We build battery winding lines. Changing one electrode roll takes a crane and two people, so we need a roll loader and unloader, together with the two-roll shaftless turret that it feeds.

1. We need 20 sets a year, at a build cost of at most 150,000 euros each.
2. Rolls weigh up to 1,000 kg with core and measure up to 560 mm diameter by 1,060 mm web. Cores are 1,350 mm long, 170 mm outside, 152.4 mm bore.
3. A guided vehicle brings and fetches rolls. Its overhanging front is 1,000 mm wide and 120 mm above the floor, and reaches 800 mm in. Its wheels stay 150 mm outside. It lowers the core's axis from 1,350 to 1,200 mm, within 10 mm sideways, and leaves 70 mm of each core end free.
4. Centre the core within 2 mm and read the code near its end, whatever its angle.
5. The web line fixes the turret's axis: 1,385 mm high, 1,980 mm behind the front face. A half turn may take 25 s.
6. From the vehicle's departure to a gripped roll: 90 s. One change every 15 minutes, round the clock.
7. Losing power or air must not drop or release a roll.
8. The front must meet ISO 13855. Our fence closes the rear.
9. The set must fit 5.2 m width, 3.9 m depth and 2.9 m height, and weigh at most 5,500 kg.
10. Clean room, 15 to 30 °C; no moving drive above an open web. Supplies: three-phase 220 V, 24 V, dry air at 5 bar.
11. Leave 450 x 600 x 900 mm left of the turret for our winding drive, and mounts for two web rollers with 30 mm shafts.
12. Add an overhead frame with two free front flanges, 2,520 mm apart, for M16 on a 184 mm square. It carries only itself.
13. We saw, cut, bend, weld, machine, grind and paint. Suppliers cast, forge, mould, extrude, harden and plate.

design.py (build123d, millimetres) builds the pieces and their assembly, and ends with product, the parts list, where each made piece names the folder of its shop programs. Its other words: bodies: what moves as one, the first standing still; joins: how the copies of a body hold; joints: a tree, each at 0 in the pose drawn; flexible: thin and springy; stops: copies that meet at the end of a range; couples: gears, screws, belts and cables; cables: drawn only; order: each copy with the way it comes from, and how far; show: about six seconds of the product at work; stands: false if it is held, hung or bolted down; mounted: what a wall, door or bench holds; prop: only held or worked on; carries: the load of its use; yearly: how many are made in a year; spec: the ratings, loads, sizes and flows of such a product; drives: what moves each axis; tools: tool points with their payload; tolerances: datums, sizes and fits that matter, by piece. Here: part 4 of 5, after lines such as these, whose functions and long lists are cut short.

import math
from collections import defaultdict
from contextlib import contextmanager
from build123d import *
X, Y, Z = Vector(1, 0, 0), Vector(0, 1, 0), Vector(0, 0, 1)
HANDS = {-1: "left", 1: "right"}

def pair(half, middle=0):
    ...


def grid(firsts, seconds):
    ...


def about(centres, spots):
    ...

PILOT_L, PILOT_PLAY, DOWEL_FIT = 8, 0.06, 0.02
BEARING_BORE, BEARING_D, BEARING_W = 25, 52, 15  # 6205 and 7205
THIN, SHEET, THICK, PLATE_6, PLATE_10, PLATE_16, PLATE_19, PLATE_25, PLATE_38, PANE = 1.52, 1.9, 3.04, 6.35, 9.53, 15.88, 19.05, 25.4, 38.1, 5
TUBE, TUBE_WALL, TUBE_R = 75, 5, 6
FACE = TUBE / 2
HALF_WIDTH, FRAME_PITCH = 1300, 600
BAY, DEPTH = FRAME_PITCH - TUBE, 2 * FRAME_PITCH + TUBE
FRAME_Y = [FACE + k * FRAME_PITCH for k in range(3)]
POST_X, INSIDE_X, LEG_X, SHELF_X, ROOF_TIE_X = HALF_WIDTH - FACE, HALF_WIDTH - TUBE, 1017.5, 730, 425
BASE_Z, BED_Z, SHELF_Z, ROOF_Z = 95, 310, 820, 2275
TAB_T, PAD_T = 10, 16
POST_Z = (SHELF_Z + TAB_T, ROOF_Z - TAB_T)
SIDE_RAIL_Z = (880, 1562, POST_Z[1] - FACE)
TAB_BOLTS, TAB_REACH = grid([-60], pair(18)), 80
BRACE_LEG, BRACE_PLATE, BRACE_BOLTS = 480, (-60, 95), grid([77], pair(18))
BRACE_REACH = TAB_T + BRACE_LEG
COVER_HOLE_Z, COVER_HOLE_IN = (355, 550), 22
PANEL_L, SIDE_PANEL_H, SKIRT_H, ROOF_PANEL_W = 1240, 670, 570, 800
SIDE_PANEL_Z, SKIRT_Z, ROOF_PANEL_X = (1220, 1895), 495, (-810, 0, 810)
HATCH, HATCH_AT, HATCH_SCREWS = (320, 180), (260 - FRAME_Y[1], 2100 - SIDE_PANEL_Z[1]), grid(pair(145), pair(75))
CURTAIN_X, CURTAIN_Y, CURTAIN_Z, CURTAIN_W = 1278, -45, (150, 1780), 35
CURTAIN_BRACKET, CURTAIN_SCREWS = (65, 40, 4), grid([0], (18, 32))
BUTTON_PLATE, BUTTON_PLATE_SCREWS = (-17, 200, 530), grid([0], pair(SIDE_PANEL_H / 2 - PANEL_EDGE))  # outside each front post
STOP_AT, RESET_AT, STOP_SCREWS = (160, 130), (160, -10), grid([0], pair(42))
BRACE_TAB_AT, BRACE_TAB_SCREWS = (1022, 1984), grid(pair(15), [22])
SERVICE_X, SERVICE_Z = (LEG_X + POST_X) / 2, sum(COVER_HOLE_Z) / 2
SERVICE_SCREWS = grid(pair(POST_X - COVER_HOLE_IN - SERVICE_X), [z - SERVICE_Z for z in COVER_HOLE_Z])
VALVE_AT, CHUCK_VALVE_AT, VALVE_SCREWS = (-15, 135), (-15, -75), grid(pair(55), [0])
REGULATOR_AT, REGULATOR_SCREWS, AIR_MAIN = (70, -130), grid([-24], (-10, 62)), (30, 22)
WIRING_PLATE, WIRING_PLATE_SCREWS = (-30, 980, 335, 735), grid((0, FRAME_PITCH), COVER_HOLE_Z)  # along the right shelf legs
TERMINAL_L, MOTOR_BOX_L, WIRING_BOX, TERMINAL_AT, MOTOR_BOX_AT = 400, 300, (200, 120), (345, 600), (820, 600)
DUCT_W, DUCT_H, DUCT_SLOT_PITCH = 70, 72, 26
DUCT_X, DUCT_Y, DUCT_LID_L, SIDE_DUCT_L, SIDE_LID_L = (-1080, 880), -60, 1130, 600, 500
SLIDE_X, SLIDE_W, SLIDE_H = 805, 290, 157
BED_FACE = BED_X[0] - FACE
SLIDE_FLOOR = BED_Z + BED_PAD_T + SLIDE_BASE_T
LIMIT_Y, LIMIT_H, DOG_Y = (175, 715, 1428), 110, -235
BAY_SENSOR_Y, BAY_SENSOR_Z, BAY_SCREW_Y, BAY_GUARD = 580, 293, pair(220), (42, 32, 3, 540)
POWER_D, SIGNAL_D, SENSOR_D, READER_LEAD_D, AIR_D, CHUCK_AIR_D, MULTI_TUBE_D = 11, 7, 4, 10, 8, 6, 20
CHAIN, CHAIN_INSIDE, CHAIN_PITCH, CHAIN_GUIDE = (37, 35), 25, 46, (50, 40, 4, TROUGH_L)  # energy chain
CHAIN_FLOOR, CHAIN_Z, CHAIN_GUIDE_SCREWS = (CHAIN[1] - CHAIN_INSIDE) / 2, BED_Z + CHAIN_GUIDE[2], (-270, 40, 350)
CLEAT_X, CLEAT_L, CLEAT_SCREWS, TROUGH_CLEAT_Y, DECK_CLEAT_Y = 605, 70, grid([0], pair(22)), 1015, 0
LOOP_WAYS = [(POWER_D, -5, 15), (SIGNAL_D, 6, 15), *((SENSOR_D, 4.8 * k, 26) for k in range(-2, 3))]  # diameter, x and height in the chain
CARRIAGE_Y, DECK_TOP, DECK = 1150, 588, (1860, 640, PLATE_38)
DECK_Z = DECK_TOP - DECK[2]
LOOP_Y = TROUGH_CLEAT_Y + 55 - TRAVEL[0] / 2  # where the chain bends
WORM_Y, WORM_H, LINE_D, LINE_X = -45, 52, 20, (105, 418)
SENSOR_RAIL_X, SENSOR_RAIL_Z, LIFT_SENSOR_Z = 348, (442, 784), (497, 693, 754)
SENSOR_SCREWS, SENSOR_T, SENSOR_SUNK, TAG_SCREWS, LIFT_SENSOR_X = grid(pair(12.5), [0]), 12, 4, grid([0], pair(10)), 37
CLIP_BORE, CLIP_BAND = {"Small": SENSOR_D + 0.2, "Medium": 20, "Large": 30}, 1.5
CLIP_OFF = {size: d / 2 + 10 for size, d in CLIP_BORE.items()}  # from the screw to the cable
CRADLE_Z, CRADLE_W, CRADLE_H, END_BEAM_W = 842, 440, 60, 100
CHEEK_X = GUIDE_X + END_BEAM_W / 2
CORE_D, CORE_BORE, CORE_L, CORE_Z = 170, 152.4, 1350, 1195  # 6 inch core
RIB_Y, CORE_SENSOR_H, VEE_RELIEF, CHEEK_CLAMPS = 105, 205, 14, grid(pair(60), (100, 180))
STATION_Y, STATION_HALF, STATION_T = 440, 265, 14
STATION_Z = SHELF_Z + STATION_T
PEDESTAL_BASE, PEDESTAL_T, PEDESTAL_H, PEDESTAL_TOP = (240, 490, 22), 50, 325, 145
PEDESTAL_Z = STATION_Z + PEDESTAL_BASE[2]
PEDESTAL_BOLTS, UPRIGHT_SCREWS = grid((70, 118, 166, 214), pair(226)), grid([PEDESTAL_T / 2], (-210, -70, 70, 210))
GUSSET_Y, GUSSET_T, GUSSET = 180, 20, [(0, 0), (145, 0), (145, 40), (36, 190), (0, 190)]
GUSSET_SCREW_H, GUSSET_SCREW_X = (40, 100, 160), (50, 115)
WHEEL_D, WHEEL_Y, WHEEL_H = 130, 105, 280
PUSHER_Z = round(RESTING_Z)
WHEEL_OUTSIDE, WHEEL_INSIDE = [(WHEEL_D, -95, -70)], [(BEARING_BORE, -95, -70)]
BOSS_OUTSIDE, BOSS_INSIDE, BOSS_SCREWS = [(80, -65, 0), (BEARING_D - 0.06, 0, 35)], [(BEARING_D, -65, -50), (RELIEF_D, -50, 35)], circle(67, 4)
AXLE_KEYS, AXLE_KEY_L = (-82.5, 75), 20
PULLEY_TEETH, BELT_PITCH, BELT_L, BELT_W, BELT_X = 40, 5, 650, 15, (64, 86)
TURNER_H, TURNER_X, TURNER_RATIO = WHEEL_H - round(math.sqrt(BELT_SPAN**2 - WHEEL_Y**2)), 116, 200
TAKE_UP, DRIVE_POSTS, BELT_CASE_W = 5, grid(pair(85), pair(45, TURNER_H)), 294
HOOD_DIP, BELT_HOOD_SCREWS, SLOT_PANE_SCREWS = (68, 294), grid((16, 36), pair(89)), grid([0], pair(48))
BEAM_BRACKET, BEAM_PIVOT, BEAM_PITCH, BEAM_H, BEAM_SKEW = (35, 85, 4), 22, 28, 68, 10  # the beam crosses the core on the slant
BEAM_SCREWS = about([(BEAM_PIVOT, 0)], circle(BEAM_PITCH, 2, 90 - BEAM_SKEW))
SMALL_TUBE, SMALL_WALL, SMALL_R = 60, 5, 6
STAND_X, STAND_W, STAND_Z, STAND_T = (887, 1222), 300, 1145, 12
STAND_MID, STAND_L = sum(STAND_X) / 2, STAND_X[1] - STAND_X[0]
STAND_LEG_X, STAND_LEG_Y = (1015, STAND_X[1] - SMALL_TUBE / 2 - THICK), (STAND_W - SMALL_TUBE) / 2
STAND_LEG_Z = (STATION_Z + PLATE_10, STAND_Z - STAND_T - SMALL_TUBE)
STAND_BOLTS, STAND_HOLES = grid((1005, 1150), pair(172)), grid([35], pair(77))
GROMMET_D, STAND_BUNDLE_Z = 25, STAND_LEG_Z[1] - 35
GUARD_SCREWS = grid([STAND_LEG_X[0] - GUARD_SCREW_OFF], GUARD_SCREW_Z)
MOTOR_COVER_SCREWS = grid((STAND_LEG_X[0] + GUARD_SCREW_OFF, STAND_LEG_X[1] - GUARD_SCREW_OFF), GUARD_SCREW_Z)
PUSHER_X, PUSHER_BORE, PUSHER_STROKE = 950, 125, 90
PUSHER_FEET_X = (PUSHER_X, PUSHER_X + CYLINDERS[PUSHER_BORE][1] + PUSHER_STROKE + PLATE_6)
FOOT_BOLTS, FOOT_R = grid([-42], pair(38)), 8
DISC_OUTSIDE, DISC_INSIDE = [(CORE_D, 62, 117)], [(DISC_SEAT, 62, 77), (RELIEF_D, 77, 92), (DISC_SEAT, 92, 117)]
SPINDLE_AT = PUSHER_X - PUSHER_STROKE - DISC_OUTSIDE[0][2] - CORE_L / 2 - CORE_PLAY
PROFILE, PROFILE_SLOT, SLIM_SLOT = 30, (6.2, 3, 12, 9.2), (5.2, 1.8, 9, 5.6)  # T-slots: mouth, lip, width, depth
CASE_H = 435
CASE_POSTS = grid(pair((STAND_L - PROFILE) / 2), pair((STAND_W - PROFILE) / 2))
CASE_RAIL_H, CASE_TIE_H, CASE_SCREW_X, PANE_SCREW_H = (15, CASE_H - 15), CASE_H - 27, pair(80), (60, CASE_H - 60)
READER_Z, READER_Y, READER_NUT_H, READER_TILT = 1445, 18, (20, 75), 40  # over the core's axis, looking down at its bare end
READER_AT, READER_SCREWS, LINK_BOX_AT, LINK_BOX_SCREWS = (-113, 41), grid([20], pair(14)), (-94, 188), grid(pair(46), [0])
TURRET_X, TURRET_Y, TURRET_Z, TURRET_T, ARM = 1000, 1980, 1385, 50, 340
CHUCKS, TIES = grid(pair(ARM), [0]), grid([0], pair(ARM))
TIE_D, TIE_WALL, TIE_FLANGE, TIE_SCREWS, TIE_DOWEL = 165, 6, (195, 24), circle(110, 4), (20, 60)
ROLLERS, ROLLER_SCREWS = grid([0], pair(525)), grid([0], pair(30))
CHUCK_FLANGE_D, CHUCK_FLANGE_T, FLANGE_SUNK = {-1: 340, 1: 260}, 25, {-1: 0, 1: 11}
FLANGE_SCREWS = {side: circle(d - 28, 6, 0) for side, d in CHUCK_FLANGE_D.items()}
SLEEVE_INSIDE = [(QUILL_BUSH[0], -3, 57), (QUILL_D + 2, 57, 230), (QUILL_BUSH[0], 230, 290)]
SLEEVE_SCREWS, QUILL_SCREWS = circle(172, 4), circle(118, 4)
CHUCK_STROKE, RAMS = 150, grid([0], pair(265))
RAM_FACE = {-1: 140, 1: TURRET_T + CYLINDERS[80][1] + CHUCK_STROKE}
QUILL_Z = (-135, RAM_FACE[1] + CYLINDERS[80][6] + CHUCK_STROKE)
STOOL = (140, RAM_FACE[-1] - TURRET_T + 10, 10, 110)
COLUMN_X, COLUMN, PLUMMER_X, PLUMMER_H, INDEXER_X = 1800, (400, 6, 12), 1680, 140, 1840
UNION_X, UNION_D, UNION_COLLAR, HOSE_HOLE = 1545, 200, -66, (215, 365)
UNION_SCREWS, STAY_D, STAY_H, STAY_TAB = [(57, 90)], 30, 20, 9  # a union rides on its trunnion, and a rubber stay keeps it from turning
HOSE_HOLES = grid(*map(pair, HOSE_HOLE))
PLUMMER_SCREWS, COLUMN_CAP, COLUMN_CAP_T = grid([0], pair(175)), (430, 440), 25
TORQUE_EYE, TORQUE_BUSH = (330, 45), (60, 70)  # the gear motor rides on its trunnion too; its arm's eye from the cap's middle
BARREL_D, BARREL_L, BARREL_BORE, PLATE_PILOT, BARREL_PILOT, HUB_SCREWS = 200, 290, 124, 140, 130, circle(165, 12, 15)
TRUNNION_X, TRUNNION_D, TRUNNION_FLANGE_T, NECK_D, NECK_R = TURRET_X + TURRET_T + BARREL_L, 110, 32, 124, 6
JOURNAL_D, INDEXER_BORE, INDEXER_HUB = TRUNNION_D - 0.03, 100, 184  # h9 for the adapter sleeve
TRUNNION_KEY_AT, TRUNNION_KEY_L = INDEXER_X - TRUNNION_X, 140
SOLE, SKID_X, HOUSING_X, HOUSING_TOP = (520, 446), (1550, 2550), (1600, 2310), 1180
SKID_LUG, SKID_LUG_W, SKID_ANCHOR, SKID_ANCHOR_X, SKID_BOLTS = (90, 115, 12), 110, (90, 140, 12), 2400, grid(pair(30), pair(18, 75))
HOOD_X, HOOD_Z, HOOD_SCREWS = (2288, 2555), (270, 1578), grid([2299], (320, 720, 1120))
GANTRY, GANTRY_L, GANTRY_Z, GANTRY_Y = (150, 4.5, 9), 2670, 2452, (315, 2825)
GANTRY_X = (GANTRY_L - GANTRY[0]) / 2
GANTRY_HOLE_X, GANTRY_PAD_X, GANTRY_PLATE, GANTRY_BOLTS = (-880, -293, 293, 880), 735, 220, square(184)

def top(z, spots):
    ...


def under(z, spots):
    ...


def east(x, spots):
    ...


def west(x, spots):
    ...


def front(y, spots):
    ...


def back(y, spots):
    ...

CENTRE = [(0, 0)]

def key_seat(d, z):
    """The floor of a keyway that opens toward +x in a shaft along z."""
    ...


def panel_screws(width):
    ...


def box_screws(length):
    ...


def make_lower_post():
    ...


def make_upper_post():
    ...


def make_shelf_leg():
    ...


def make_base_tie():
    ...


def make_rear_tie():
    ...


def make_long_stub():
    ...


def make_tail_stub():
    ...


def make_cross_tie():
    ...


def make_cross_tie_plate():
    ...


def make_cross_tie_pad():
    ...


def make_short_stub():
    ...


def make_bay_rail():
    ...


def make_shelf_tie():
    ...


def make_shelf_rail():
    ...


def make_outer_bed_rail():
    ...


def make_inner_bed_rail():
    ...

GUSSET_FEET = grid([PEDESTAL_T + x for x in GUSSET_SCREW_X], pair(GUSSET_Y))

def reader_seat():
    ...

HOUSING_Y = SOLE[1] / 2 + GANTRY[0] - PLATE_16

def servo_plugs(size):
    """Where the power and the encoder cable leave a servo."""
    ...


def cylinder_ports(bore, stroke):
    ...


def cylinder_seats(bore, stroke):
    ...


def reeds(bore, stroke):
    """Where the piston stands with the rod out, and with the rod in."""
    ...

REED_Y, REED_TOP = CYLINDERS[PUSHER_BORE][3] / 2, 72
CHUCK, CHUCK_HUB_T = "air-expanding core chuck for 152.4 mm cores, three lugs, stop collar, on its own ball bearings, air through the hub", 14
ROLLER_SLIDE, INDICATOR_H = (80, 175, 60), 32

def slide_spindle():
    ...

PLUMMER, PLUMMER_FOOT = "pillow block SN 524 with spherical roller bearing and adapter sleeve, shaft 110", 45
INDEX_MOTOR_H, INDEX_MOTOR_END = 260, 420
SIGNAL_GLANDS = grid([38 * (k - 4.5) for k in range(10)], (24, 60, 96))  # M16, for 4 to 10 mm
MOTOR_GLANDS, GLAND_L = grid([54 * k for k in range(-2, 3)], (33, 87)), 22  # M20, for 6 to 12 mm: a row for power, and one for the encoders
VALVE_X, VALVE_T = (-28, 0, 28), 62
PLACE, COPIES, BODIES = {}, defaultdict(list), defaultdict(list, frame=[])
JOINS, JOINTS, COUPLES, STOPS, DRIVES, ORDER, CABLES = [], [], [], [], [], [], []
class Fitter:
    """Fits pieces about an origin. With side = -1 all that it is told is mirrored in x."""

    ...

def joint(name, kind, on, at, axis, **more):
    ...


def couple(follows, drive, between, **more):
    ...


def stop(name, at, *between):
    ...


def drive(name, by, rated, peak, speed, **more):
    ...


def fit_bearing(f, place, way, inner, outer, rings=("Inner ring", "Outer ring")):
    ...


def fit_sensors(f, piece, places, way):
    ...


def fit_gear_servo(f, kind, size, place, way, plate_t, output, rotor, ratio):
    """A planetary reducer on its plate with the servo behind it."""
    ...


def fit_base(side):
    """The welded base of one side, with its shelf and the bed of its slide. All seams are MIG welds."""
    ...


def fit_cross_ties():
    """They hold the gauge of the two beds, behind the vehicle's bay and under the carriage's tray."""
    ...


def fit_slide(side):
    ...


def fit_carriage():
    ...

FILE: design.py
def fit_wheel(f, pedestal, y, body, driven):
    axis = f.at(SHELF_X, y, PEDESTAL_Z + WHEEL_H, X, Z)
    g, seat_z = f.on(body), BOSS_OUTSIDE[0][1]
    hub = f.put("Wheel boss", axis, -X)
    f.screw("Cap screw M6x50", hub, top(PEDESTAL_T - 10, BOSS_SCREWS))
    near = fit_bearing(f, axis * Pos(0, 0, seat_z), -X, body, "frame")
    axle = g.put("Drive axle" if driven else "Idle axle", axis, -X, press=near[:1])
    g.put("Axle spacer", axis * Pos(0, 0, seat_z + BEARING_W), X)
    far = fit_bearing(f, axis * Pos(0, 0, PEDESTAL_T - BEARING_W), X, body, "frame")
    JOINS.append([far[0], axle, "press"])
    g.put_all("Axle key", [axis * key_seat(BEARING_BORE, z) for z in AXLE_KEYS[:1 + driven]], Z)
    g.put("Core wheel", axis, -X)
    if driven:
        g.put("Wheel pulley", axis * Pos(0, 0, AXLE_KEYS[1]) * Rot(0 if y < 0 else 180, 0, 0), X)
    for end in under(WHEEL_OUTSIDE[0][1], CENTRE) + top(PEDESTAL_T + 50 * driven, CENTRE):
        g.screw("Thread lock screw M10x20", g.screw("End washer", axle, [end]), top(2.5, CENTRE))
    joint(body, "hinge", "frame", axis.position, X)


def fit_wheel_drive(f, pedestal):
    axis = f.at(SHELF_X, 0, PEDESTAL_Z + TURNER_H, X, Z)
    posts = f.screw("Drive post", pedestal, east(PEDESTAL_T, DRIVE_POSTS))
    with f.group("wheel drive", X) as g:
        g.put("Wheel drive plate", g.at(SHELF_X + TURNER_X, 0, PEDESTAL_Z))
        out, motor = fit_gear_servo(g, "Wheel", 60, axis * under(TURNER_X + PLATE_6, CENTRE)[0], X, PLATE_6, "turn core", "wheel rotor", TURNER_RATIO)
        pulley = g.on("turn core").put("Motor pulley", axis * Pos(0, 0, sum(BELT_X) / 2), -X, clamp=[out])
    f.screw("Cap screw M8x90", f.screw("Slot washer", posts, top(TURNER_X - PEDESTAL_T + PLATE_6, CENTRE)), top(2, CENTRE))
    joint("turn core", "hinge", "frame", axis.position, X)
    drive("turn core", motor, 31, 40, 90)  # the driver holds the torque to what the belts bear
    for x, y, end, wheel in zip(BELT_X, pair(WHEEL_Y), ("front", "rear"), COPIES["Wheel pulley"]):
        belt = f.copy("Timing belt", f.at(SHELF_X + x, y / 2, PEDESTAL_Z + (WHEEL_H + TURNER_H) / 2, X, (0, y, WHEEL_H - TURNER_H)))
        f.steps.append({"put": [belt], "in_place": "wound"})  # endless: slipped over its pulleys while the drive plate is loose
        couple(f"right {end} wheel", "turn core", [wheel, pulley], belt=belt)
    f.screw("Button screw M5x8", f.put("Belt hood", PLACE[pedestal]), top(PEDESTAL_H + THIN, BELT_HOOD_SCREWS))
    f.screw("Panel screw M5x12", f.screw("Slot pane", pedestal, west(0, [(0, TURNER_H)])), top(PANE, SLOT_PANE_SCREWS))


def fit_pedestal(side):
    hand, floor = HANDS[side], Fitter(side, (0, STATION_Y, 0))
    with floor.group(f"{hand} pedestal", Z) as f:
        base = f.put("Pedestal base", f.at(SHELF_X, 0, PEDESTAL_Z))
        pedestal = f.put("Drive pedestal" if side > 0 else "Idle pedestal", PLACE[base])
        f.screw("Cap screw M10x30", base, under(11 - PEDESTAL_BASE[2], UPRIGHT_SCREWS))
        f.put_all("Pedestal gusset", [f.at(SHELF_X + PEDESTAL_T, y, PEDESTAL_Z) for y in pair(GUSSET_Y)], Z)
        f.screw("Cap screw M8x25", base, under(10 - PEDESTAL_BASE[2], GUSSET_FEET))
        f.screw("Cap screw M8x55", pedestal, west(9, grid(pair(GUSSET_Y), GUSSET_SCREW_H)))
        for y, end in zip(pair(WHEEL_Y), ("front", "rear")):
            fit_wheel(f, pedestal, y, f"{hand} {end} wheel", side > 0)
        if side > 0:
            fit_wheel_drive(f, pedestal)
        pivot = f.at(SHELF_X + PEDESTAL_T / 2, side * (PEDESTAL_TOP - BEAM_PIVOT), PEDESTAL_Z + PEDESTAL_H, Z, -side * Y)
        bracket = f.put("Beam bracket", pivot * Rot(0, 0, BEAM_SKEW) * Pos(-BEAM_PIVOT, 0, 0))
        f.screw("Button screw M5x10", bracket, top(BEAM_BRACKET[2], BEAM_SCREWS))
        fit_sensors(f, "Light sensor", [PLACE[bracket] * east(BEAM_BRACKET[2], [(0, BEAM_H)])[0] * Rot(0, 0, 90)], -side * Y)
    floor.screw("Cap screw M10x35", base, top(0, PEDESTAL_BOLTS))


def fit_pusher(side):
    hand, f = HANDS[side], Fitter(side, (0, STATION_Y, 0))
    z = STAND_LEG_Z[1] + SMALL_TUBE / 2
    with f.group(f"{hand} stand", X, 500) as g:
        foot, rails = g.put("Stand foot", g.at(STAND_MID, 0, STATION_Z)), []
        for end in (-1, 1):
            legs = g.put_all("Stand leg", [g.at(x, end * STAND_LEG_Y, STAND_LEG_Z[0], Z, end * Y) for x in STAND_LEG_X], Z, weld=[foot])
            rails.append(g.put("Stand rail", g.at(STAND_MID, end * STAND_LEG_Y, z, X, Z), weld=legs))
            for way in (-1, 1):
                g.put("Stand cap", g.at(STAND_MID + way * (STAND_L / 2 - THICK), end * STAND_LEG_Y, z, way * X, Z), way * X, weld=rails[-1:])
        g.put_all("Stand tie", [g.at(x, 0, z, Y) for x in pair((STAND_L - SMALL_TUBE) / 2 - THICK, STAND_MID)], Z, weld=rails)
        table = g.put("Stand top", g.at(STAND_MID, 0, STAND_Z), weld=rails)
        g.put_all("Grommet", [PLACE[table] * spot for spot in top(0, STAND_HOLES)], Z, press=[table])
        g.clip(*(("Large", rails[1]) if side > 0 else ("Medium", COPIES["Stand leg"][0])))
    f.screw("Cap screw M10x20", foot, top(PLATE_10, about([(-STAND_MID, 0)], STAND_BOLTS)))
    axis, pusher, disc_body = f.at(PUSHER_X, 0, PUSHER_Z, -X, Z), f"{hand} pusher", f"{hand} disc"
    rear = f.put("Cylinder foot", f.at(PUSHER_FEET_X[1], 0, STAND_Z))
    f.screw("Cap screw M10x16", rear, top(PLATE_6, FOOT_BOLTS))
    seats = [spot * Pos(0, 0, PLATE_6) for spot in cylinder_seats(PUSHER_BORE, PUSHER_STROKE)]
    with f.group(f"{pusher} cylinder", [-8 * X, 300 * Z]) as g:
        cylinder = g.unit([("Pusher cylinder", axis, None), ("Pusher rod", axis, pusher)], -X)
        foot = g.put("Cylinder foot", g.at(PUSHER_X, 0, STAND_Z), -X)
        g.screw("Cap screw M12x20", cylinder[0], seats[:4])
    f.screw("Cap screw M10x16", foot, top(PLATE_6, FOOT_BOLTS))
    f.screw("Cap screw M12x20", cylinder[0], seats[4:])
    g, axis = f.on(pusher), axis * Pos(0, 0, SPINDLE_AT)
    g.put("Pusher rod nut", axis * under(0, CENTRE)[0], -X)
    spindle = g.put("Pusher spindle", axis, -X)
    with g.group(disc_body, -X) as h:
        disc, angular = h.on(disc_body).put("Pusher disc", axis), ("Disc inner ring", "Disc outer ring")
        near = fit_bearing(h, axis * Pos(0, 0, DISC_INSIDE[0][1]), X, pusher, disc_body, angular)
        h.put("Disc spacer", axis * Pos(0, 0, DISC_INSIDE[1][1]), -X)
        far = fit_bearing(h, axis * Pos(0, 0, DISC_INSIDE[2][1]), -X, pusher, disc_body, angular)
    JOINS.extend([ring, mate, "press"] for rings in (near, far) for ring, mate in zip(rings, (spindle, disc)))
    g.screw("Thread lock screw M10x20", g.screw("End washer", far[0], top(BEARING_W, CENTRE)), top(2.5, CENTRE), 60)
    joint(pusher, "slide", "frame", axis.position, -side * X, range=[0, PUSHER_STROKE])
    joint(disc_body, "hinge", pusher, axis.position, X)
    drive(pusher, cylinder, 5800, 6100, 80)
    for end in (0, PUSHER_STROKE):
        stop(pusher, end, *cylinder)


def fit_case(side):
    """The clear case over a pusher's cylinder."""
    floor = Fitter(side, (side * STAND_MID, STATION_Y, STAND_Z))
    half, lip, sunk = PROFILE / 2, PROFILE_SLOT[1], PROFILE_SLOT[3]
    x, y = CASE_POSTS[-1]
    with floor.group(f"{HANDS[side]} case", Z) as f:
        sills = []
        for end in (-1, 1):
            if end > 0:
                f.put_all("Case tie", [f.at(u, 0, CASE_TIE_H, Y) for u in pair(x)], Y)
            f.put_all("Case post", [f.at(-x, end * y, 0)], Y)
            sills.append(f.put("Case sill", f.at(0, end * y, CASE_RAIL_H[0], X, Z), end * Y))
            f.put("Case rail", f.at(0, end * y, CASE_RAIL_H[1], X, Z), end * Y)
            f.put("Case post", f.at(x, end * y, 0), X)
            f.put_all("Slot nut", [f.at(u, end * (y + half - lip), h, end * Y, Z) for u, h in grid(pair(x), PANE_SCREW_H)], Z)
        if side > 0:
            f.put_all("Slot nut", [f.at(lip - half - x, y, READER_Z - STAND_Z + h, -X, Z) for h in READER_NUT_H], Z)
        for end in (-1, 1):
            f.put_all("Cap screw M6x30", [f.at(end * (x + half - sunk), v, h, end * X, Z) for v, h in grid(pair(y), CASE_RAIL_H)], end * X, 60)
            f.put_all("Cap screw M6x30", [f.at(u, end * (y + half - sunk), CASE_TIE_H, end * Y) for u in pair(x)], end * Y, 60)
    f = floor
    for sill in sills:
        f.screw("Cap screw M6x30", sill, east(half - sunk, grid([0], CASE_SCREW_X)), 200)
    for end in (-1, 1):
        pane = f.put("Case pane", f.at(0, end * STAND_W / 2, 0, end * Y, -side * end * X))
        f.screw("Panel screw M5x14", pane, top(PANE, grid(pair(x), PANE_SCREW_H)))
    washers = f.screw("Lid washer", f.put("Case lid", f.at(0, 0, CASE_H)), top(PANE, CASE_POSTS))
    f.screw("Button screw M6x14", washers, top(1.6, CENTRE))


def fit_drive_side():
    """Guards and code reader, which only the right station has."""
    f, shift = Fitter(1, (STAND_MID, STATION_Y, STAND_Z)), [(-STAND_MID, -STAND_Z)]
    f.screw("Button screw M5x10", f.put("Front belt guard", f.at(0, -STAND_W / 2, 0), [-10 * Y, 400 * Z]), front(-THIN, about(shift, GUARD_SCREWS)))
    f.screw("Button screw M5x10", f.put("Rear belt guard", f.at(0, STAND_W / 2, 0), [10 * Y, 400 * Z]), back(THIN, about(shift, GUARD_SCREWS)))
    f.screw("Button screw M5x10", f.put("Motor cover", f.at(0, -STAND_W / 2, 0), [-10 * Y, 20 * Z, -100 * Y]), front(-THIN, about(shift, MOTOR_COVER_SCREWS)))
    bracket = f.put("Reader bracket", f.at(-STAND_L / 2, READER_Y, READER_Z - STAND_Z), -X)
    f.screw("Panel screw M5x12", bracket, west(-THICK, grid([(STAND_W - PROFILE) / 2 - READER_Y], READER_NUT_H)))
    for piece, spot, screws in (("Code reader", [reader_seat()], READER_SCREWS), ("Reader link box", front(0, [LINK_BOX_AT]), LINK_BOX_SCREWS)):
        f.screw("Cap screw M3x40", f.screw(piece, bracket, spot), top(36, screws))


def fit_portal():
    heads = []
    for side, hand in HANDS.items():
        with Fitter(side).group(f"{hand} side frame", X) as f:
            posts, feet = [], []
            for y in FRAME_Y:
                rails = f.put_all("Bay rail", [f.at(POST_X, y - FACE - BAY, z, Y) for z in SIDE_RAIL_Z], Y, weld=posts[-1:]) if posts else []
                posts.append(f.put("Upper post", f.at(POST_X, y, POST_Z[0]), Y, weld=rails))
            f.weld_bushes("Upper post", posts)
            for y, post in zip(FRAME_Y, posts):
                feet.append(f.put("Post plate", f.at(POST_X, y, SHELF_Z), -Z, weld=[post]))
                heads.append(f.put("Post plate", f.at(POST_X, y, ROOF_Z, -Z), weld=[post]))
        for foot in feet:
            Fitter().screw("Cap screw M10x25", foot, top(TAB_T, TAB_BOLTS), 150)
    z = ROOF_Z + FACE
    with Fitter().group("roof", Z) as f:
        beams = []
        for y in FRAME_Y:
            ties = f.put_all("Bay rail", [f.at(x, y - FACE - BAY, z, Y) for x in pair(ROOF_TIE_X)], Y, weld=beams[-1:]) if beams else []
            beams.append(f.put("Roof beam", f.at(0, y, z, X, Z), Y, weld=ties))
        f.weld_bushes("Roof beam", beams)
        for x in pair(POST_X):
            rail = f.put("Roof rail", f.at(x, THICK, z, Y, Z), weld=beams)
            for y, way in ((THICK, -Y), (DEPTH - THICK, Y)):
                f.put("Tube cap", f.at(x, y, z, way), way, weld=[rail])
            f.put_all("Tapped pad", [f.at(x, y, ROOF_Z + TUBE) for y in FRAME_Y[::2]], Z, weld=[rail])
        f.screw("Eye bolt", COPIES["Tapped pad"][-4:], top(PAD_T, CENTRE))
    Fitter().screw("Cap screw M10x25", heads, top(TAB_T, TAB_BOLTS))
    for side, hand in HANDS.items():
        f, plates = Fitter(side), []
        for k, y in enumerate(FRAME_Y):
            with f.group(f"{hand} brace {k}", -X - Z, travel=150) as g:
                brace = g.put("Knee brace", g.at(INSIDE_X - TAB_T - BRACE_LEG / 2, y, ROOF_Z - TAB_T - BRACE_LEG / 2, Z - X, X + Z))
                plates.append(g.put("Brace plate", g.at(INSIDE_X, y, ROOF_Z - BRACE_REACH, -X, -Z), X, weld=[brace]))
                plates.append(g.put("Brace plate", g.at(INSIDE_X - BRACE_REACH, y, ROOF_Z, -Z, -X), weld=[brace]))
                if (side, k) == (1, 0):
                    g.put("Lamp tab", g.at(BRACE_TAB_AT[0], 0, BRACE_TAB_AT[1] + 22, -Z, -Y), -Y, weld=[brace])
        f.screw("Cap screw M10x25", plates[::2], top(TAB_T, BRACE_BOLTS))
        f.screw("Cap screw M10x25", plates[1::2], top(TAB_T, BRACE_BOLTS))


def fit_buttons(f):
    """At each front corner, outside the guard: a stop button, and on the right the reset button and the air's lockable shut-off."""
    x, y, z = HALF_WIDTH + PANE + PLATE_6, FRAME_Y[0], SIDE_PANEL_Z[0]
    f.put("Button plate", Fitter().at(f.side * (x - PLATE_6 / 2) - PLATE_6 / 2, y, z, X, Y), X)
    f.put_all("Cap screw M5x20", [f.at(x, y + u, z + v, X, Y) for u, v in BUTTON_PLATE_SCREWS], X)
    for piece, (u, v) in [("Stop button", STOP_AT)] + [("Reset button", RESET_AT)] * (f.side > 0):
        f.screw("Button screw M5x10", f.put(piece, f.at(x, y + u, z + v, X, Y), X), top(4, STOP_SCREWS))
    if f.side > 0:
        f.screw("Button screw M5x8", f.put("Filter regulator", f.at(x, y, z, X, Y) * Pos(REGULATOR_AT), X), top(3, REGULATOR_SCREWS))


def fit_guards():
    f = Fitter()
    plate = f.put("Service plate", f.at(SERVICE_X, FRAME_Y[1] - FACE, SERVICE_Z, -Y), X)
    f.screw("Button screw M5x12", plate, top(PLATE_6, [(x, z) for x, z in SERVICE_SCREWS if x > 0 or z < 0]))
    tray, half = f.put("Bay tray", f.at(LEG_X, TUBE + (BAY - PLATE_6) / 2, COVER_HOLE_Z[1])), (BAY - PLATE_6) / 2 - THIN
    for seats in (front(half, [(COVER_HOLE_IN, 0)]), back(-half, [(COVER_HOLE_IN, 0)])):
        f.screw("Panel screw M5x14", tray, seats)
    for piece, spot in (("Valve block", VALVE_AT), ("Chuck valve block", CHUCK_VALVE_AT)):
        f.screw("Button screw M5x10", f.screw(piece, plate, top(PLATE_6, [spot])), top(3, VALVE_SCREWS))
    plate = f.put("Wiring plate", f.at(LEG_X + FACE, FRAME_Y[1], 0, X, Y), [10 * X, DEPTH * Y])
    f.screw("Button screw M5x10", plate, top(THICK, WIRING_PLATE_SCREWS))
    for piece, spot, length in (("Terminal box", TERMINAL_AT, TERMINAL_L), ("Motor plug box", MOTOR_BOX_AT, MOTOR_BOX_L)):
        f.screw("Button screw M5x8", f.screw(piece, plate, top(THICK, [spot]), 300), top(3, box_screws(length)))
    f.clip("Large", "Shelf leg-1")
    roof = f.put_all("Roof panel", [f.at(x, FRAME_Y[1], ROOF_Z + TUBE, Z, Y) for x in ROOF_PANEL_X], Z)
    f.screw("Panel screw M5x12", roof, top(PANE, panel_screws(ROOF_PANEL_W)))
    duct = f.put("Front duct", f.at(sum(DUCT_X) / 2, DUCT_Y, 0), -Y)
    f.put("Front duct lid", f.at(0, DUCT_Y, DUCT_H), snap=[duct])
    duct = f.put("Side duct", Pos(1345, -255, 0) * Rot(0, 0, -97), -Y)
    f.put("Side duct lid", PLACE[duct] * Pos((SIDE_DUCT_L - SIDE_LID_L) / 2, 0, DUCT_H), snap=[duct])
    for side in HANDS:
        f = Fitter(side)
        for piece, z, width in (("Skirt panel", SKIRT_Z, SKIRT_H), ("Side panel", SIDE_PANEL_Z[0], SIDE_PANEL_H), ("Hatch panel", SIDE_PANEL_Z[1], SIDE_PANEL_H)):
            f.put(piece, Fitter().at(side * (HALF_WIDTH + PANE / 2) - PANE / 2, FRAME_Y[1], z, X, Y), X)
            spots = panel_screws(width)[2 * (piece == "Side panel"):]  # its front edge is held by the button plate
            f.put_all("Panel screw M5x12", [f.at(HALF_WIDTH + PANE, FRAME_Y[1] + u, z + v, X, Y) for u, v in spots], X)
        fit_buttons(f)
        hatch = f.put("Hatch plate", f.at(HALF_WIDTH - PLATE_6, FRAME_Y[1] + HATCH_AT[0], z + HATCH_AT[1], X, Y), -X)
        f.screw("Panel screw M5x12", hatch, top(PLATE_6 + PANE, HATCH_SCREWS))
        brackets = f.put_all("Curtain bracket", [f.at(CURTAIN_X, 0, z, way, -Y) for z, way in zip(CURTAIN_Z, (-Z, Z))], -Y)
        f.screw("Button screw M5x10", brackets, east(CURTAIN_BRACKET[2], CURTAIN_SCREWS))
        f.put("Light curtain", f.at(CURTAIN_X, CURTAIN_Y, CURTAIN_Z[0]), -Y)
        for bracket in brackets:
            f.screw("Button screw M6x12", bracket, top(CURTAIN_BRACKET[2], [(-CURTAIN_Y, 0)]))


def fit_chuck(f, plate, end):
    side, hand = f.side, HANDS[f.side]
    body, axis = f"{hand} {'front' if end < 0 else 'rear'} chuck", PLACE[plate] * Pos(end * ARM, 0, 0)
    g = f.on(body)
    with f.group(f"{body} sleeve", X) as h:
        sleeve = h.put("Chuck sleeve", axis)
        for (_, z, _), way in zip(SLEEVE_INSIDE[::2], (-X, X)):
            h.put("Quill bush", axis * Pos(0, 0, z), way, press=[sleeve])
    flange = f.put("Large chuck flange" if side < 0 else "Small chuck flange", axis, -X)
    f.screw("Cap screw M10x30", flange, under(9 - CHUCK_FLANGE_T, SLEEVE_SCREWS))
    f.screw("Cap screw M10x30" if FLANGE_SUNK[side] else "Cap screw M10x40", flange, under(FLANGE_SUNK[side] - CHUCK_FLANGE_T, FLANGE_SCREWS[side]))
    quill = g.put("Quill", axis, X)
    nose = axis * under(QUILL_Z[0], CENTRE)[0]
    hub, _ = g.unit([("Chuck hub", nose, None), ("Chuck head", nose, f"{body} head")], -X)
    g.screw("Thread lock screw M10x20", hub, top(CHUCK_HUB_T - 6, QUILL_SCREWS))
    for _, y in RAMS:
        place = axis * Pos(0, y, RAM_FACE[side]) * Rot(0, 0, math.copysign(90, y))
        cylinder = f.unit([(f"{hand.title()} chuck cylinder", place, None), (f"{hand.title()} chuck rod", place * Pos(0, 0, CHUCK_STROKE), body)], side * X)
        seats = cylinder_seats(80, CHUCK_STROKE)
        if side < 0:
            f.screw("Cap screw M10x20", cylinder[0], [spot * Pos(0, 0, STOOL[2]) for spot in seats[:4]])
        else:
            f.screw("Cap screw M10x65", cylinder[0], [spot * Pos(0, 0, TURRET_T) for spot in seats[4:]])
        drive(body, cylinder, 2250, 2250, 50)
    yoke = g.put("Yoke", axis * Pos(0, 0, QUILL_Z[1]), X)
    g.screw("Cap screw M10x35", yoke, top(PLATE_19, QUILL_SCREWS))
    g.screw("Rod nut", g.screw("Rod nut", yoke, top(PLATE_19, RAMS)), top(10, CENTRE))  # the second locks the first
    joint(body, "slide", "index", axis.position, -side * X, range=[0, CHUCK_STROKE])
    joint(f"{body} head", "hinge", body, nose.position, X)
    for at in (0, CHUCK_STROKE):
        stop(body, at, *cylinder)


def fit_roller_mounts(f, plate):
    """They wait for the winder's web rollers: a fixed bearing on the right, and on the left a slide to set the roller square."""
    for _, y in ROLLERS:
        mount = f.put("Roller slide" if f.side < 0 else "Roller bearing block", PLACE[plate] * under(0, [(0, y)])[0] * Rot(0, 0, 180 * (y > 0)), -X)
        if f.side < 0:
            f.screw("Slide knob", f.screw("Position indicator", mount, [slide_spindle()]), top(INDICATOR_H, CENTRE))
    f.screw("Cap screw M10x65", plate, top(TURRET_T, about(ROLLERS, ROLLER_SCREWS)))


def fit_indexer(f, shaft):
    axis, place = f.at(INDEXER_X, 0, TURRET_Z, X, Z), f.at(INDEXER_X, 0, TURRET_Z - PLUMMER_H)
    f.put("Trunnion key", PLACE[shaft] * key_seat(INDEXER_BORE, TRUNNION_KEY_AT))
    motor = f.unit([("Index gear motor", place, "frame"), ("Index output", axis, None)], X, 300)
    f.screw("Cap screw M20x45", f.put("Trunnion end plate", axis * Pos(0, 0, INDEXER_HUB / 2), X), top(PLATE_16, CENTRE))
    f.on("frame").put("Torque bush", place * east(-TORQUE_BUSH[1] / 2, [(-TORQUE_EYE[0], TORQUE_EYE[1])])[0], X, press=motor[:1])
    drive("index", motor, 4500, 7000, 9, brake=True)


def fit_drive_housing(f, sole):
    half, wall = GANTRY[0] / 2, SKID_LUG[2]
    for end in (-1, 1):
        y = end * (SOLE[1] / 2 + half)
        skid = f.put("Housing skid", f.at(SKID_X[0], y, half, X, end * Y), end * Y, weld=[sole])
        f.weld_bushes("Housing skid", [skid])
        cap = f.put("Overhead cap", f.at(SKID_X[1], y, half, X, Z), X, weld=[skid])
        lug = f.put("Skid lug", f.at(SKID_X[1] + THICK, y, 0), X, weld=[cap])
        f.put_all("Lug gusset", [PLACE[lug] * Pos(wall, v, wall) for v in pair(SKID_LUG_W / 2 - 12)], Z, weld=[lug])
        f.put("Housing wall", f.at(0, end * (HOUSING_Y + PLATE_16 / 2), 0), end * Y, weld=[skid])


def fit_turret():
    """The winder's turret. Its winding drives and web rollers are left out."""
    origin, cap_z = (0, TURRET_Y, 0), TURRET_Z - PLUMMER_H
    for side, hand in HANDS.items():
        with Fitter(side, origin).group(f"{hand} turret stand", Y) as f:
            sole = f.put("Column sole", f.at(COLUMN_X, 0, 0))
            column = f.put("Turret column", f.at(COLUMN_X, 0, PLATE_16), weld=[sole])
            cap = f.put("Column cap", f.at(COLUMN_X, 0, cap_z - COLUMN_CAP_T), weld=[column])
            if side < 0:
                xs = pair((TORQUE_BUSH[1] + PLATE_16) / 2, INDEXER_X + PLATE_16 / 2)
                f.put_all("Torque lug", [f.at(x, COLUMN[0] / 2, cap_z, -X, Y) for x in xs], Y, weld=[column, cap])
                fit_drive_housing(f, sole)
        Fitter().screw("Union stay", cap, top(COLUMN_CAP_T, about([(UNION_X - COLUMN_X, 0)], UNION_SCREWS)))
    f = Fitter(-1, origin)
    for end in (-1, 1):
        f.anchor_bolts(f.put("Skid anchor", f.at(SKID_ANCHOR_X, end * (SOLE[1] / 2 + GANTRY[0]), 0, Z, end * Y), end * Y), SKID_ANCHOR[2], SKID_BOLTS)
    joint("index", "hinge", "frame", (0, TURRET_Y, TURRET_Z), X, range=[-180, 180])  # the controller lets it turn only while the carriage is at the set-down place
    with Fitter(1, origin, "index").group("turret", Z) as bench:
        for side, hand in HANDS.items():
            with bench.on("index", side).group(f"{hand} turret side", X) as f:
                plate = f.put(f"{hand.title()} turret plate", f.at(TURRET_X, 0, TURRET_Z, X, Y))
                if side < 0:
                    f.put_all("Cylinder stool", [PLACE[plate] * spot * Rot(0, 0, 90) for spot in under(RAM_FACE[side] + STOOL[2], about(CHUCKS, RAMS))], X, weld=[plate])
                    for seats in (top(TURRET_T, HOSE_HOLES), under(0, HOSE_HOLES)):
                        JOINS.extend([grommet, plate, "press"] for grommet in f.screw("Grommet", plate, seats, 30))
                f.put("Trunnion barrel", f.at(TURRET_X + TURRET_T, 0, TURRET_Z, X, Z), X)
                f.screw("Cap screw M16x70", plate, under(0, HUB_SCREWS))
                shaft = f.put("Drive trunnion" if side < 0 else "Idle trunnion", f.at(TRUNNION_X, 0, TURRET_Z, X, Z), X)
                f.screw("Cap screw M16x55", shaft, top(TRUNNION_FLANGE_T, HUB_SCREWS))
                for end in (-1, 1):
                    fit_chuck(f, plate, end)
                fit_roller_mounts(f, plate)
                for fixed, turning, x in (("Air union", "Air union rotor", UNION_X), ("Pillow block", "Pillow block ring", PLUMMER_X)):
                    _, ring = f.unit([(fixed, f.at(x, 0, cap_z), "frame"), (turning, f.at(x, 0, TURRET_Z, X, Z), None)], X, 550)
                    JOINS.append([ring, shaft, "clamp"])
                if side < 0:
                    fit_indexer(f, shaft)
            for k, (_, z) in enumerate(TIES if side < 0 else ()):
                with bench.group(f"tie {k}", X) as g:
                    tube = g.put("Tie tube", g.at(0, 0, TURRET_Z + z, X, Z))
                    for end in (-1, 1):
                        flange = g.put("Tie flange", g.at(end * TURRET_X, 0, TURRET_Z + z, -end * X, Z), end * X, weld=[tube])
                        g.dowel("Tie dowel", flange, under(TIE_FLANGE[1] - 2, CENTRE))
            bench.screw("Cap screw M16x70", plate, top(TURRET_T, about(TIES, TIE_SCREWS)))
    f = Fitter(-1, origin)
    f.screw("Hex screw M24x80", f.screw("Washer M24", COPIES["Pillow block"], top(PLUMMER_FOOT, PLUMMER_SCREWS)), top(4, CENTRE))
    f.screw("Cap screw M8x16", COPIES["Air union"], top(STAY_H + STAY_TAB, UNION_SCREWS))
    f.screw("Hex screw M24x130", "Torque bush-1", under(-PLATE_16, CENTRE))
    f.screw("Nut M24", "Torque bush-1", top(TORQUE_BUSH[1] + PLATE_16, CENTRE))
    hood = f.put("Housing hood", f.at(0, 0, 0), X)
    for seats in (back(SHEET - HOUSING_Y, HOOD_SCREWS), front(HOUSING_Y - SHEET, HOOD_SCREWS)):
        f.screw("Button screw M5x12", hood, seats)

def fit_gantry():
    z, floor = GANTRY_Z + GANTRY[0] / 2, Fitter()
    for side, hand in HANDS.items():
        with Fitter(side).group(f"{hand} column", Y) as f:
            sole = f.put("Overhead flange", f.at(GANTRY_X, GANTRY_Y[1], 0))
            column = f.put("Overhead column", f.at(GANTRY_X, GANTRY_Y[1], PLATE_16), weld=[sole])
            f.put("Column head", f.at(GANTRY_X, GANTRY_Y[1], GANTRY_Z - 2 * PLATE_16), weld=[column])
    with floor.group("overhead frame", Z) as f:
        beams = [f.put("Overhead beam", f.at(0, GANTRY_Y[0], z, X, -Y))]
        girders = f.put_all("Overhead girder", [f.at(x, GANTRY_Y[0] + GANTRY[0] / 2, z, Y) for x in pair(GANTRY_X)], Y, weld=beams)
        beams.append(f.put("Overhead beam", f.at(0, GANTRY_Y[1], z, X, -Y), Y, weld=girders))
        for y, beam in zip(GANTRY_Y, beams):
            f.put_all("Overhead pad", [f.at(x, y, GANTRY_Z + GANTRY[0]) for x in pair(GANTRY_PAD_X)], Z, weld=[beam])
            for side, girder in zip(HANDS, girders):
                f.put("Overhead cap", f.at(side * GANTRY_L / 2, y, z, side * X, Z), side * X, weld=[beam])
                f.put("Overhead flange", f.at(side * GANTRY_X, y, GANTRY_Z - PLATE_16), -Z, weld=[beam, girder])
    floor.screw("Cap screw M16x35", COPIES["Overhead flange"][-2:], top(PLATE_16, GANTRY_BOLTS))


fit_base(-1), fit_base(1)
fit_cross_ties()
fit_slide(-1), fit_slide(1)
fit_carriage()
for fit in (fit_pedestal, fit_pusher, fit_case):
    fit(-1), fit(1)
for fit in (fit_drive_side, fit_portal, fit_guards, fit_turret, fit_gantry):
    fit()
Fitter(body="core").put("Core", Fitter().at(-CORE_L / 2, CARRIAGE_Y, CORE_Z, X, Z), [150 * Z, -1800 * Y])
joint("core", "turn-slide", "lift", (0, CARRIAGE_Y, CORE_Z), Z, about=list(X), range=[0, 100], loose=True)


# Cables and air tubes. The ties that hold them along the frame are not drawn

BLACK, BLUE, GREEN = "black rubber", "#2a86d8 plastic", "#6fa82e plastic"
SERVICE_FACE = FRAME_Y[1] - FACE - PLATE_6
OVER_TIE, ON_FLOOR = BASE_Z + TUBE + 30, 8
FREE_GLANDS = {"Terminal box-1": list(SIGNAL_GLANDS), "Motor plug box-1": list(MOTOR_GLANDS)}
FRONT_LANES = iter([(SERVICE_X + 14 * (3 * row + k - 5), OVER_TIE + z) for k in range(3) for z in (10, 0) for row in range(3)])
REAR_LANES, VALVE_PORTS = iter(range(1175, 1290, 13)), iter(grid(VALVE_X, (-45, -15, 15, 45)))
DUCT_LANES, RISER_LANES = iter(grid((8, 20, 32), range(-22, 23, 9))), iter(grid((1212, 1196), range(718, 770, 14)))


def lead(d, *runs, finish=BLACK, r=60):
    """A cable by its corners, as (body, corners) for each body. Between two bodies it hangs in a loop."""
    through = []
    for body, corners in runs:
        points = [Vector(corner) for corner in corners]
        legs = [b - a for a, b in zip(points, points[1:])]
        room = [leg.length / (1.05 if k in (0, len(legs) - 1) else 2) for k, leg in enumerate(legs)]
        cuts = [0, *(min(r, a, b) for a, b in zip(room, room[1:])), 0]
        for a, leg, first, last in zip(points, legs, cuts, cuts[1:]):
            way = leg.normalized()
            through += [[body, list(a + way * s), list(way)] for s in ([first, leg.length - last] if leg.length - first - last > 0.5 else [first])]
    CABLES.append({"d": d, "finish": finish, "through": through})


def spots_of(name, *spots):
    return [(PLACE[name] * Pos(spot)).position for spot in spots]


def gland(box, which):
    x, h = FREE_GLANDS[box].pop(which)
    return tuple(spots_of(box, (x, -WIRING_BOX[0] / 2 - GLAND_L, h))[0])


def to_floor(motor=False):
    """Straight down from the next gland of the motor plug box, or from the rearmost free one of the terminal box."""
    x, y, z = gland("Motor plug box-1", 0) if motor else gland("Terminal box-1", -1)
    return [(x, y, z), (x, y, ON_FLOOR)]


def rearward(y, motor=False):
    """Down to the floor, and along it as far as y."""
    x = next(REAR_LANES)
    return [*to_floor(motor), (x, TURRET_Y - 200, ON_FLOOR), (x, y, ON_FLOOR)]


def forward():
    """From the foremost free gland of the terminal box, and out under the service plate."""
    (x, y, z), (lane, height) = gland("Terminal box-1", 0), next(FRONT_LANES)
    return [(x, y, z), (x, y, z - 80), (lane, y, height), (lane, SERVICE_FACE - 30, height)]


def from_valve(z, block="Valve block-1", port=None, reach=150):
    """Out of the next valve port, and down in front of the service plate to z."""
    u, h = port or next(VALVE_PORTS)
    start, corner = spots_of(block, (u, h, VALVE_T), (u, h, VALVE_T + reach + h))
    return [tuple(start), tuple(corner), (corner.X, corner.Y, z)]


def over_tie(x, z):
    """Down the front of the base tie, behind the light curtain's beams."""
    return [(x, (OVER_TIE - z) / 2 - 14, h) for h in (z, BASE_Z + 15)]


def by_duct(start, x, rise=False):
    """On through the floor duct as far as x; rise: and up again over the left base tie."""
    (z, y), (x0, _, z0) = next(DUCT_LANES), start[-1]
    return [*start, *over_tie(x0, z0), (x0 - 90, DUCT_Y + y, z), (x, DUCT_Y + y, z), *over_tie(x, z0)[::-1] * rise]


def in_clip(size, number, *ys):
    return spots_of(f"{size} cable clip-{number}", *((-CLIP_OFF[size], y, CLIP_BORE[size] / 2 + CLIP_BAND) for y in ys))


def up_to_left_shelf(start, u, v):
    """u, v: the cable's place in the bundle."""
    bundle = [(-1100, -22, 90), (-1090, -20, 220), *in_clip("Large", 2, 70, -70), (-1075, -20, 840), (-1140, 20, 885), (-1130, 215, 865), (-985, 225, 885)]
    return by_duct(start, -1030) + [(x + u, y + v, z + u / 2) for x, y, z in bundle]


def up_to_right_stand(u, w, start):
    """Through the gap beside the shelf to the clip between the stand's rear legs. u, w: the cable's place in that clip."""
    (lane, y), (x, _, z) = next(RISER_LANES), in_clip("Large", 1, 0)[0] + (u, 0, w)
    return [*start, (lane, y, start[-1][2]), (lane, y, z), (x, y, z)], z


def rolling_loop(k):
    """From its box into the energy chain and along it to the bend; and from the bend's upper end out through the cleat."""
    d, way, h = LOOP_WAYS[k]
    x, y, start = CLEAT_X + way, TROUGH_CLEAT_Y - 75 - h, to_floor(d > SENSOR_D)
    past_foot = [(start[0][0], FRAME_Y[2] - 100, ON_FLOOR)] * (d > SENSOR_D)
    fixed = [*start, *past_foot, (x, y, ON_FLOOR), *((x, v, CHAIN_Z + h) for v in (y, TROUGH_CLEAT_Y, LOOP_Y))]
    return ("frame", fixed), [(x, v, DECK_Z - h) for v in (LOOP_Y, CARRIAGE_Y + DECK_CLEAT_Y + 20)]


def wire_carriage():
    def local(*corners):
        return [(x, CARRIAGE_Y + y, z) for x, y, z in corners]

    low, high = CHAIN_Z + CHAIN[1] / 2, DECK_Z - CHAIN[1] / 2
    lead(CHAIN[1], ("frame", [(CLEAT_X, LOOP_Y, low), (CLEAT_X, LOOP_Y + 1, low)]),
         ("travel", [(CLEAT_X, LOOP_Y + 1, high), (CLEAT_X, CARRIAGE_Y + DECK_CLEAT_Y + CLEAT_L / 2, high)]), finish="black plastic")
    for k, (px, _, pz) in enumerate(servo_plugs(130)):
        fixed, upper = rolling_loop(k)
        (x, _, level), u, z = upper[0], 11 * k, DECK_Z + pz
        on_tray = [(440, -110, 385 - u), (300, -255, 275 - u), (-135, -255, 275 - u), (-135, 90, 295 - u), (310, 90, 310 - u)]
        lead(LOOP_WAYS[k][0], fixed, ("travel", upper + local((x, -110, level), (x, -110, 385 - u), *on_tray, (310, WORM_Y, z), (px, WORM_Y, z))), r=130)
    face, lid = -DECK[1] / 2 - 30, in_clip("Small", 1, 0)[0].Z
    for k, z in enumerate((*LIFT_SENSOR_Z, None)):
        fixed, upper = rolling_loop(2 + k)
        (x, _, level), u, sensor_x = upper[0], 6 * k, SENSOR_RAIL_X + LIFT_SENSOR_X
        over_lid = upper + local((x, face, level), (x, face, lid), (x, -285 + u, lid))
        if z:
            hanging = [(130 - u, -285 + u, lid), (130 - u, face, lid), (130 - u, face, 480 - u), (305 + u, face, 480 - u), (305 + u, face, z + 45)]
            lead(SENSOR_D, fixed, ("travel", over_lid + local(*hanging, (sensor_x, face, z + 45), (sensor_x, face + 24, z + 28), (sensor_x, face + 24, z + 10))), r=85)
        else:
            x, z = CHEEK_X - SENSOR_T / 2, CRADLE_Z + CRADLE_H + 25
            slack, corner = in_clip("Small", 2, -140, 55)
            rib_x, rib_y, rib_z = CHEEK_X - 53, 30 - RIB_Y, z - 15  # round the cheek's rib, clear of the largest roll
            on_cradle = [slack, corner, (corner.X, corner.Y, z), (rib_x, corner.Y, z)]
            on_cradle += local((rib_x, rib_y, rib_z), (x, rib_y, rib_z), (x, 0, rib_z), (x, 0, CRADLE_Z + CORE_SENSOR_H - 16))
            lead(SENSOR_D, fixed, ("travel", over_lid + in_clip("Small", 1, 140)), ("lift", on_cradle))
    fixed, upper = rolling_loop(-1)
    lead(SENSOR_D, fixed, ("travel", upper + spots_of("Earth lug-3", (105, 0, LOOP_WAYS[-1][2]), (55, 0, 3), (22, 0, 3))), finish=GREEN)


def wire_rear_motors():
    for name, shift in (("Travel motor-2", 0), ("Travel motor-1", 20)):
        for d, (x, y, z) in zip((POWER_D, SIGNAL_D), spots_of(name, *servo_plugs(80))):
            lead(d, ("frame", [*rearward(y + shift, True), (x - 90, y + shift, ON_FLOOR), (x - 90, y, z), (x, y, z)]))
    for k, d in enumerate((POWER_D, SIGNAL_D)):
        y, z = 2465 + 14 * k, TURRET_Z - PLUMMER_H + INDEX_MOTOR_H + 40 * k
        lead(d, ("frame", [*rearward(y, True), (-INDEXER_X, y, ON_FLOOR), (-INDEXER_X, y, z), (-INDEXER_X, TURRET_Y + INDEX_MOTOR_END, z)]))


def wire_stations():
    hole_x, (front_y, rear_y) = STAND_MID + STAND_HOLES[0][0], (STATION_Y + y for _, y in STAND_HOLES)
    for u, plug in zip(pair(11), spots_of("Wheel motor-1", *servo_plugs(60))):
        start, z = up_to_right_stand(u, 1, to_floor(motor=True))
        lead(SIGNAL_D, ("frame", [*start, (hole_x + u, STATION_Y + 70, z), (plug.X, plug.Y, z), plug]), r=40)
    for side, cylinder in zip(HANDS, COPIES["Pusher cylinder"]):
        def through_top(start, u, v):
            x, y = hole_x + u, front_y + v
            if side > 0:
                start, z = up_to_right_stand(u, v - 6, start)
            else:
                z = STAND_BUNDLE_Z - u
                start = [*up_to_left_shelf(start, 2 * u, 1.5 * v), *(spot + (0, v, -u) for spot in in_clip("Medium", 1, -85 - u, 20))]
            return [*start, (side * x, y, z)], side * x, y

        for u, finish, port in zip((-4.5, 4.5), (BLACK, BLUE), spots_of(cylinder, *cylinder_ports(PUSHER_BORE, PUSHER_STROKE))[::-1]):
            start, x, y = through_top(from_valve(OVER_TIE + 25 if side < 0 else 40), u, 3)
            lead(AIR_D, ("frame", [*start, (x, y, port.Z + 50), (port.X, port.Y, port.Z + 50), port]), finish=finish)
        for u, reed in zip((-3, 3), reeds(PUSHER_BORE, PUSHER_STROKE)):
            start, x, y = through_top(forward() if side < 0 else to_floor(), u, -5)
            switch, z = (side * (PUSHER_X - reed), STATION_Y - REED_Y), PUSHER_Z + REED_TOP
            lead(SENSOR_D, ("frame", [*start, (x, y, z + 25), (*switch, z + 25), (*switch, z)]))
    left, right = (spots_of(sensor, (50, 0, SENSOR_T / 2), (16, 0, SENSOR_T / 2)) for sensor in COPIES["Light sensor"][1:])
    lead(SENSOR_D, ("frame", [*up_to_left_shelf(forward(), 0, -8), (-865, left[0].Y - 15, 1075), (left[0].X, left[0].Y, 1100), *left]))
    (start, z), x = up_to_right_stand(-5, 8, to_floor()), hole_x - 5
    lead(SENSOR_D, ("frame", [*start, (x, rear_y, z), (x, rear_y, STAND_Z + 25), (868, rear_y, STAND_Z + 25), (868, rear_y, right[0].Z), *right]), r=20)
    glands = spots_of("Reader link box-1", *((x, -64, 18) for x in (-12, 36)))
    (start, z), x = up_to_right_stand(4, 8, to_floor()), hole_x + 4
    lead(READER_LEAD_D, ("frame", [*start, (x, rear_y, z), (x, rear_y, 1380), (1010, STATION_Y, 1430), glands[1] - 100 * Z, glands[1]]), r=30)
    lead(SIGNAL_D, ("frame", [glands[0], *spots_of("Code reader-1", (-9, 22, 18))]))


def wire_buttons():
    for side, lowest in zip(HANDS, ("Stop button-1", "Reset button-1")):
        x, y, z = spots_of(lowest, (0, 0, 30))[0]
        start = by_duct(forward(), -1170) if side < 0 else [*to_floor(), (1190, FRAME_Y[1], ON_FLOOR)]
        lane, _, floor = start[-1]
        lead(SIGNAL_D, ("frame", [*start, (lane, y, floor), (x, y, floor), (x, y, z - 34)]))
    lead(SIGNAL_D, ("frame", spots_of("Reset button-1", (0, 34, 30)) + spots_of("Stop button-2", (0, -34, 30))))


def wire_sensors():
    limit_x, limit_z = SLIDE_X - (SLIDE_W + SENSOR_T) / 2, SLIDE_FLOOR + LIMIT_H - 10
    for side in HANDS:
        for k, sensor_y in enumerate((*LIMIT_Y, None)):
            start, x, y = forward(), side * (BED_FACE - 21), 135 - 5 * k
            z, along_wall = start[-1][2], SLIDE_FLOOR + 30 - 5 * k
            if side < 0:
                start = by_duct(start, -870 + 5 * k, rise=True)
            start += [(start[-1][0], y, z), (x, y, z)]
            if sensor_y:
                end = [(x, y, along_wall), (side * limit_x, y, along_wall), (side * limit_x, sensor_y, along_wall), (side * limit_x, sensor_y, limit_z)]
            else:
                end = [(x, y, BAY_SENSOR_Z - 8), (x, BAY_SENSOR_Y - 305, BAY_SENSOR_Z - 8)]
            lead(SENSOR_D, ("frame", start + end), r=30)
        start = by_duct(forward(), -1200) if side < 0 else forward()
        x, z = start[-1][0], CURTAIN_Z[0] + 10
        start += [(x, -14, start[-1][2]), (x, -14, z)] if side > 0 else []
        lead(SENSOR_D, ("frame", [*start, (x, CURTAIN_Y, z), (side * (CURTAIN_X - CURTAIN_W / 2), CURTAIN_Y, z)]))
    for block, reach in (("Valve block-1", 150), ("Chuck valve block-1", 40)):
        start = forward()
        lead(SIGNAL_D, ("frame", start + from_valve(start[-1][2], block, (36, 45), reach)[::-1]))


def wire_earths():
    for side, lug in zip(HANDS, COPIES["Earth lug"]):
        start, end = forward(), spots_of(lug, (90, 0, 30), (50, 0, 3), (22, 0, 3))
        z = start[-1][2]
        if side < 0:
            start = by_duct(start, -LEG_X - 130, rise=True)
        lead(SENSOR_D, ("frame", [*start, (start[-1][0], end[0].Y, z), (end[0].X, end[0].Y, z), *end]), finish=GREEN, r=30)


def pipe_supply():
    """The chucks' valves take their air first, ahead of the dump valve."""
    outlet, corner = spots_of("Filter regulator-1", (-20, *AIR_MAIN), (-70, *AIR_MAIN))
    riser, inlet = spots_of("Chuck valve block-1", (89, 0, 14), (49, 0, 14))
    floor = [(corner.X, corner.Y), (corner.X, 150), (riser.X, 150), (riser.X, riser.Y)]
    lead(AIR_D, ("frame", [outlet, corner, *((x, y, ON_FLOOR) for x, y in floor), riser, inlet]), finish=BLUE)
    lead(AIR_D, ("frame", spots_of("Chuck valve block-1", (0, 55, 14)) + spots_of("Valve block-1", (0, -55, 14))), finish=BLUE)


def pipe_turret():
    def to_union(side, y, floor, off):
        x, inlet, near = side * (1675 + off), side * (UNION_X + off), TURRET_Y + 185 - off
        return [(x, y, floor), (x, y, TURRET_Z), (x, near, TURRET_Z), (inlet, near, TURRET_Z), (inlet, TURRET_Y + UNION_D / 2, TURRET_Z)]

    for k, (side, hand) in enumerate(HANDS.items()):
        start, y = from_valve(60, "Chuck valve block-1", (12 + 24 * k, -30), 95), 2530 - 24 * k
        lead(MULTI_TUBE_D, ("frame", [*start, (start[-1][0], y, 12), *to_union(side, y, 12, 0)]), r=120)
        lead(SIGNAL_D, ("frame", rearward(y + 44) + to_union(side, y + 44, ON_FLOOR, 22)))
        plate, collar = f"{hand.title()} turret plate-1", UNION_X - TURRET_X + UNION_COLLAR
        for x, y in about(CHUCKS, RAMS):
            u, v = math.copysign(1, x), math.copysign(1, y)
            (reach, _, front_port), (_, _, rear_port) = cylinder_ports(80, CHUCK_STROKE)
            # Of a chuck's two cylinders one reports "in", and the other "out"
            for d, z, (du, dv), (a, b) in ((AIR_D, front_port, (-14, 0), (35, 62)), (AIR_D, rear_port, (0, 0), (60, 38)), (SENSOR_D, reeds(80, CHUCK_STROKE)[y > 0], (0, 7), (14, 71))):
                z, lane, inlet = z + RAM_FACE[side], (u * (HOSE_HOLE[0] + du), v * (HOSE_HOLE[1] + dv)), (u * a, v * b)
                lead(d, ("index", spots_of(plate, (x, y + v * reach, z), (x, lane[1], z), (*lane, z), (*lane, collar - 90), (*inlet, collar - 60), (*inlet, collar))), r=40)
        for end, chuck in ((-1, "front"), (1, "rear")):
            out = QUILL_Z[1] + PLATE_19 + 25
            from_union = spots_of(plate, (end * 71, 0, collar), (end * 71, 0, collar - 60), (end * 140, 0, collar - 60), (end * 140, 0, collar - 190))
            to_hub = spots_of(plate, (end * 215, 0, collar - 190), (end * 215, 0, out), (end * ARM, 0, out), (end * ARM, 0, QUILL_Z[0] + PILOT_L))
            lead(CHUCK_AIR_D, ("index", from_union), (f"{hand} {chuck} chuck", to_hub), finish=BLUE, r=30)


for wire in (wire_carriage, wire_rear_motors, wire_stations, wire_buttons, wire_sensors, wire_earths, pipe_supply, pipe_turret):
    wire()


def placed(piece, shape):
    return [PLACE[name] * shape for name in COPIES[piece]]


if __name__ == "__main__":
    assembly = Compound(children=[
        *placed("Lower post", make_lower_post()),  # Lower post
        *placed("Upper post", make_upper_post()),  # Upper post
        *placed("Shelf leg", make_shelf_leg()),  # Shelf leg
        *placed("Base tie", make_base_tie()),  # Base tie
        *placed("Rear tie", make_rear_tie()),  # Rear tie
        *placed("Long stub", make_long_stub()),  # Long stub
        *placed("Tail stub", make_tail_stub()),  # Tail stub
        *placed("Cross tie", make_cross_tie()),  # Cross tie
        *placed("Cross tie plate", make_cross_tie_plate()),  # Cross tie plate
        *placed("Cross tie pad", make_cross_tie_pad()),  # Cross tie pad
        *placed("Short stub", make_short_stub()),  # Short stub
        *placed("Bay rail", make_bay_rail()),  # Bay rail
        *placed("Shelf tie", make_shelf_tie()),  # Shelf tie
        *placed("Shelf rail", make_shelf_rail()),  # Shelf rail
        *placed("Outer bed rail", make_outer_bed_rail()),  # Outer bed rail
        *placed("Inner bed rail", make_inner_bed_rail()),  # Inner bed rail
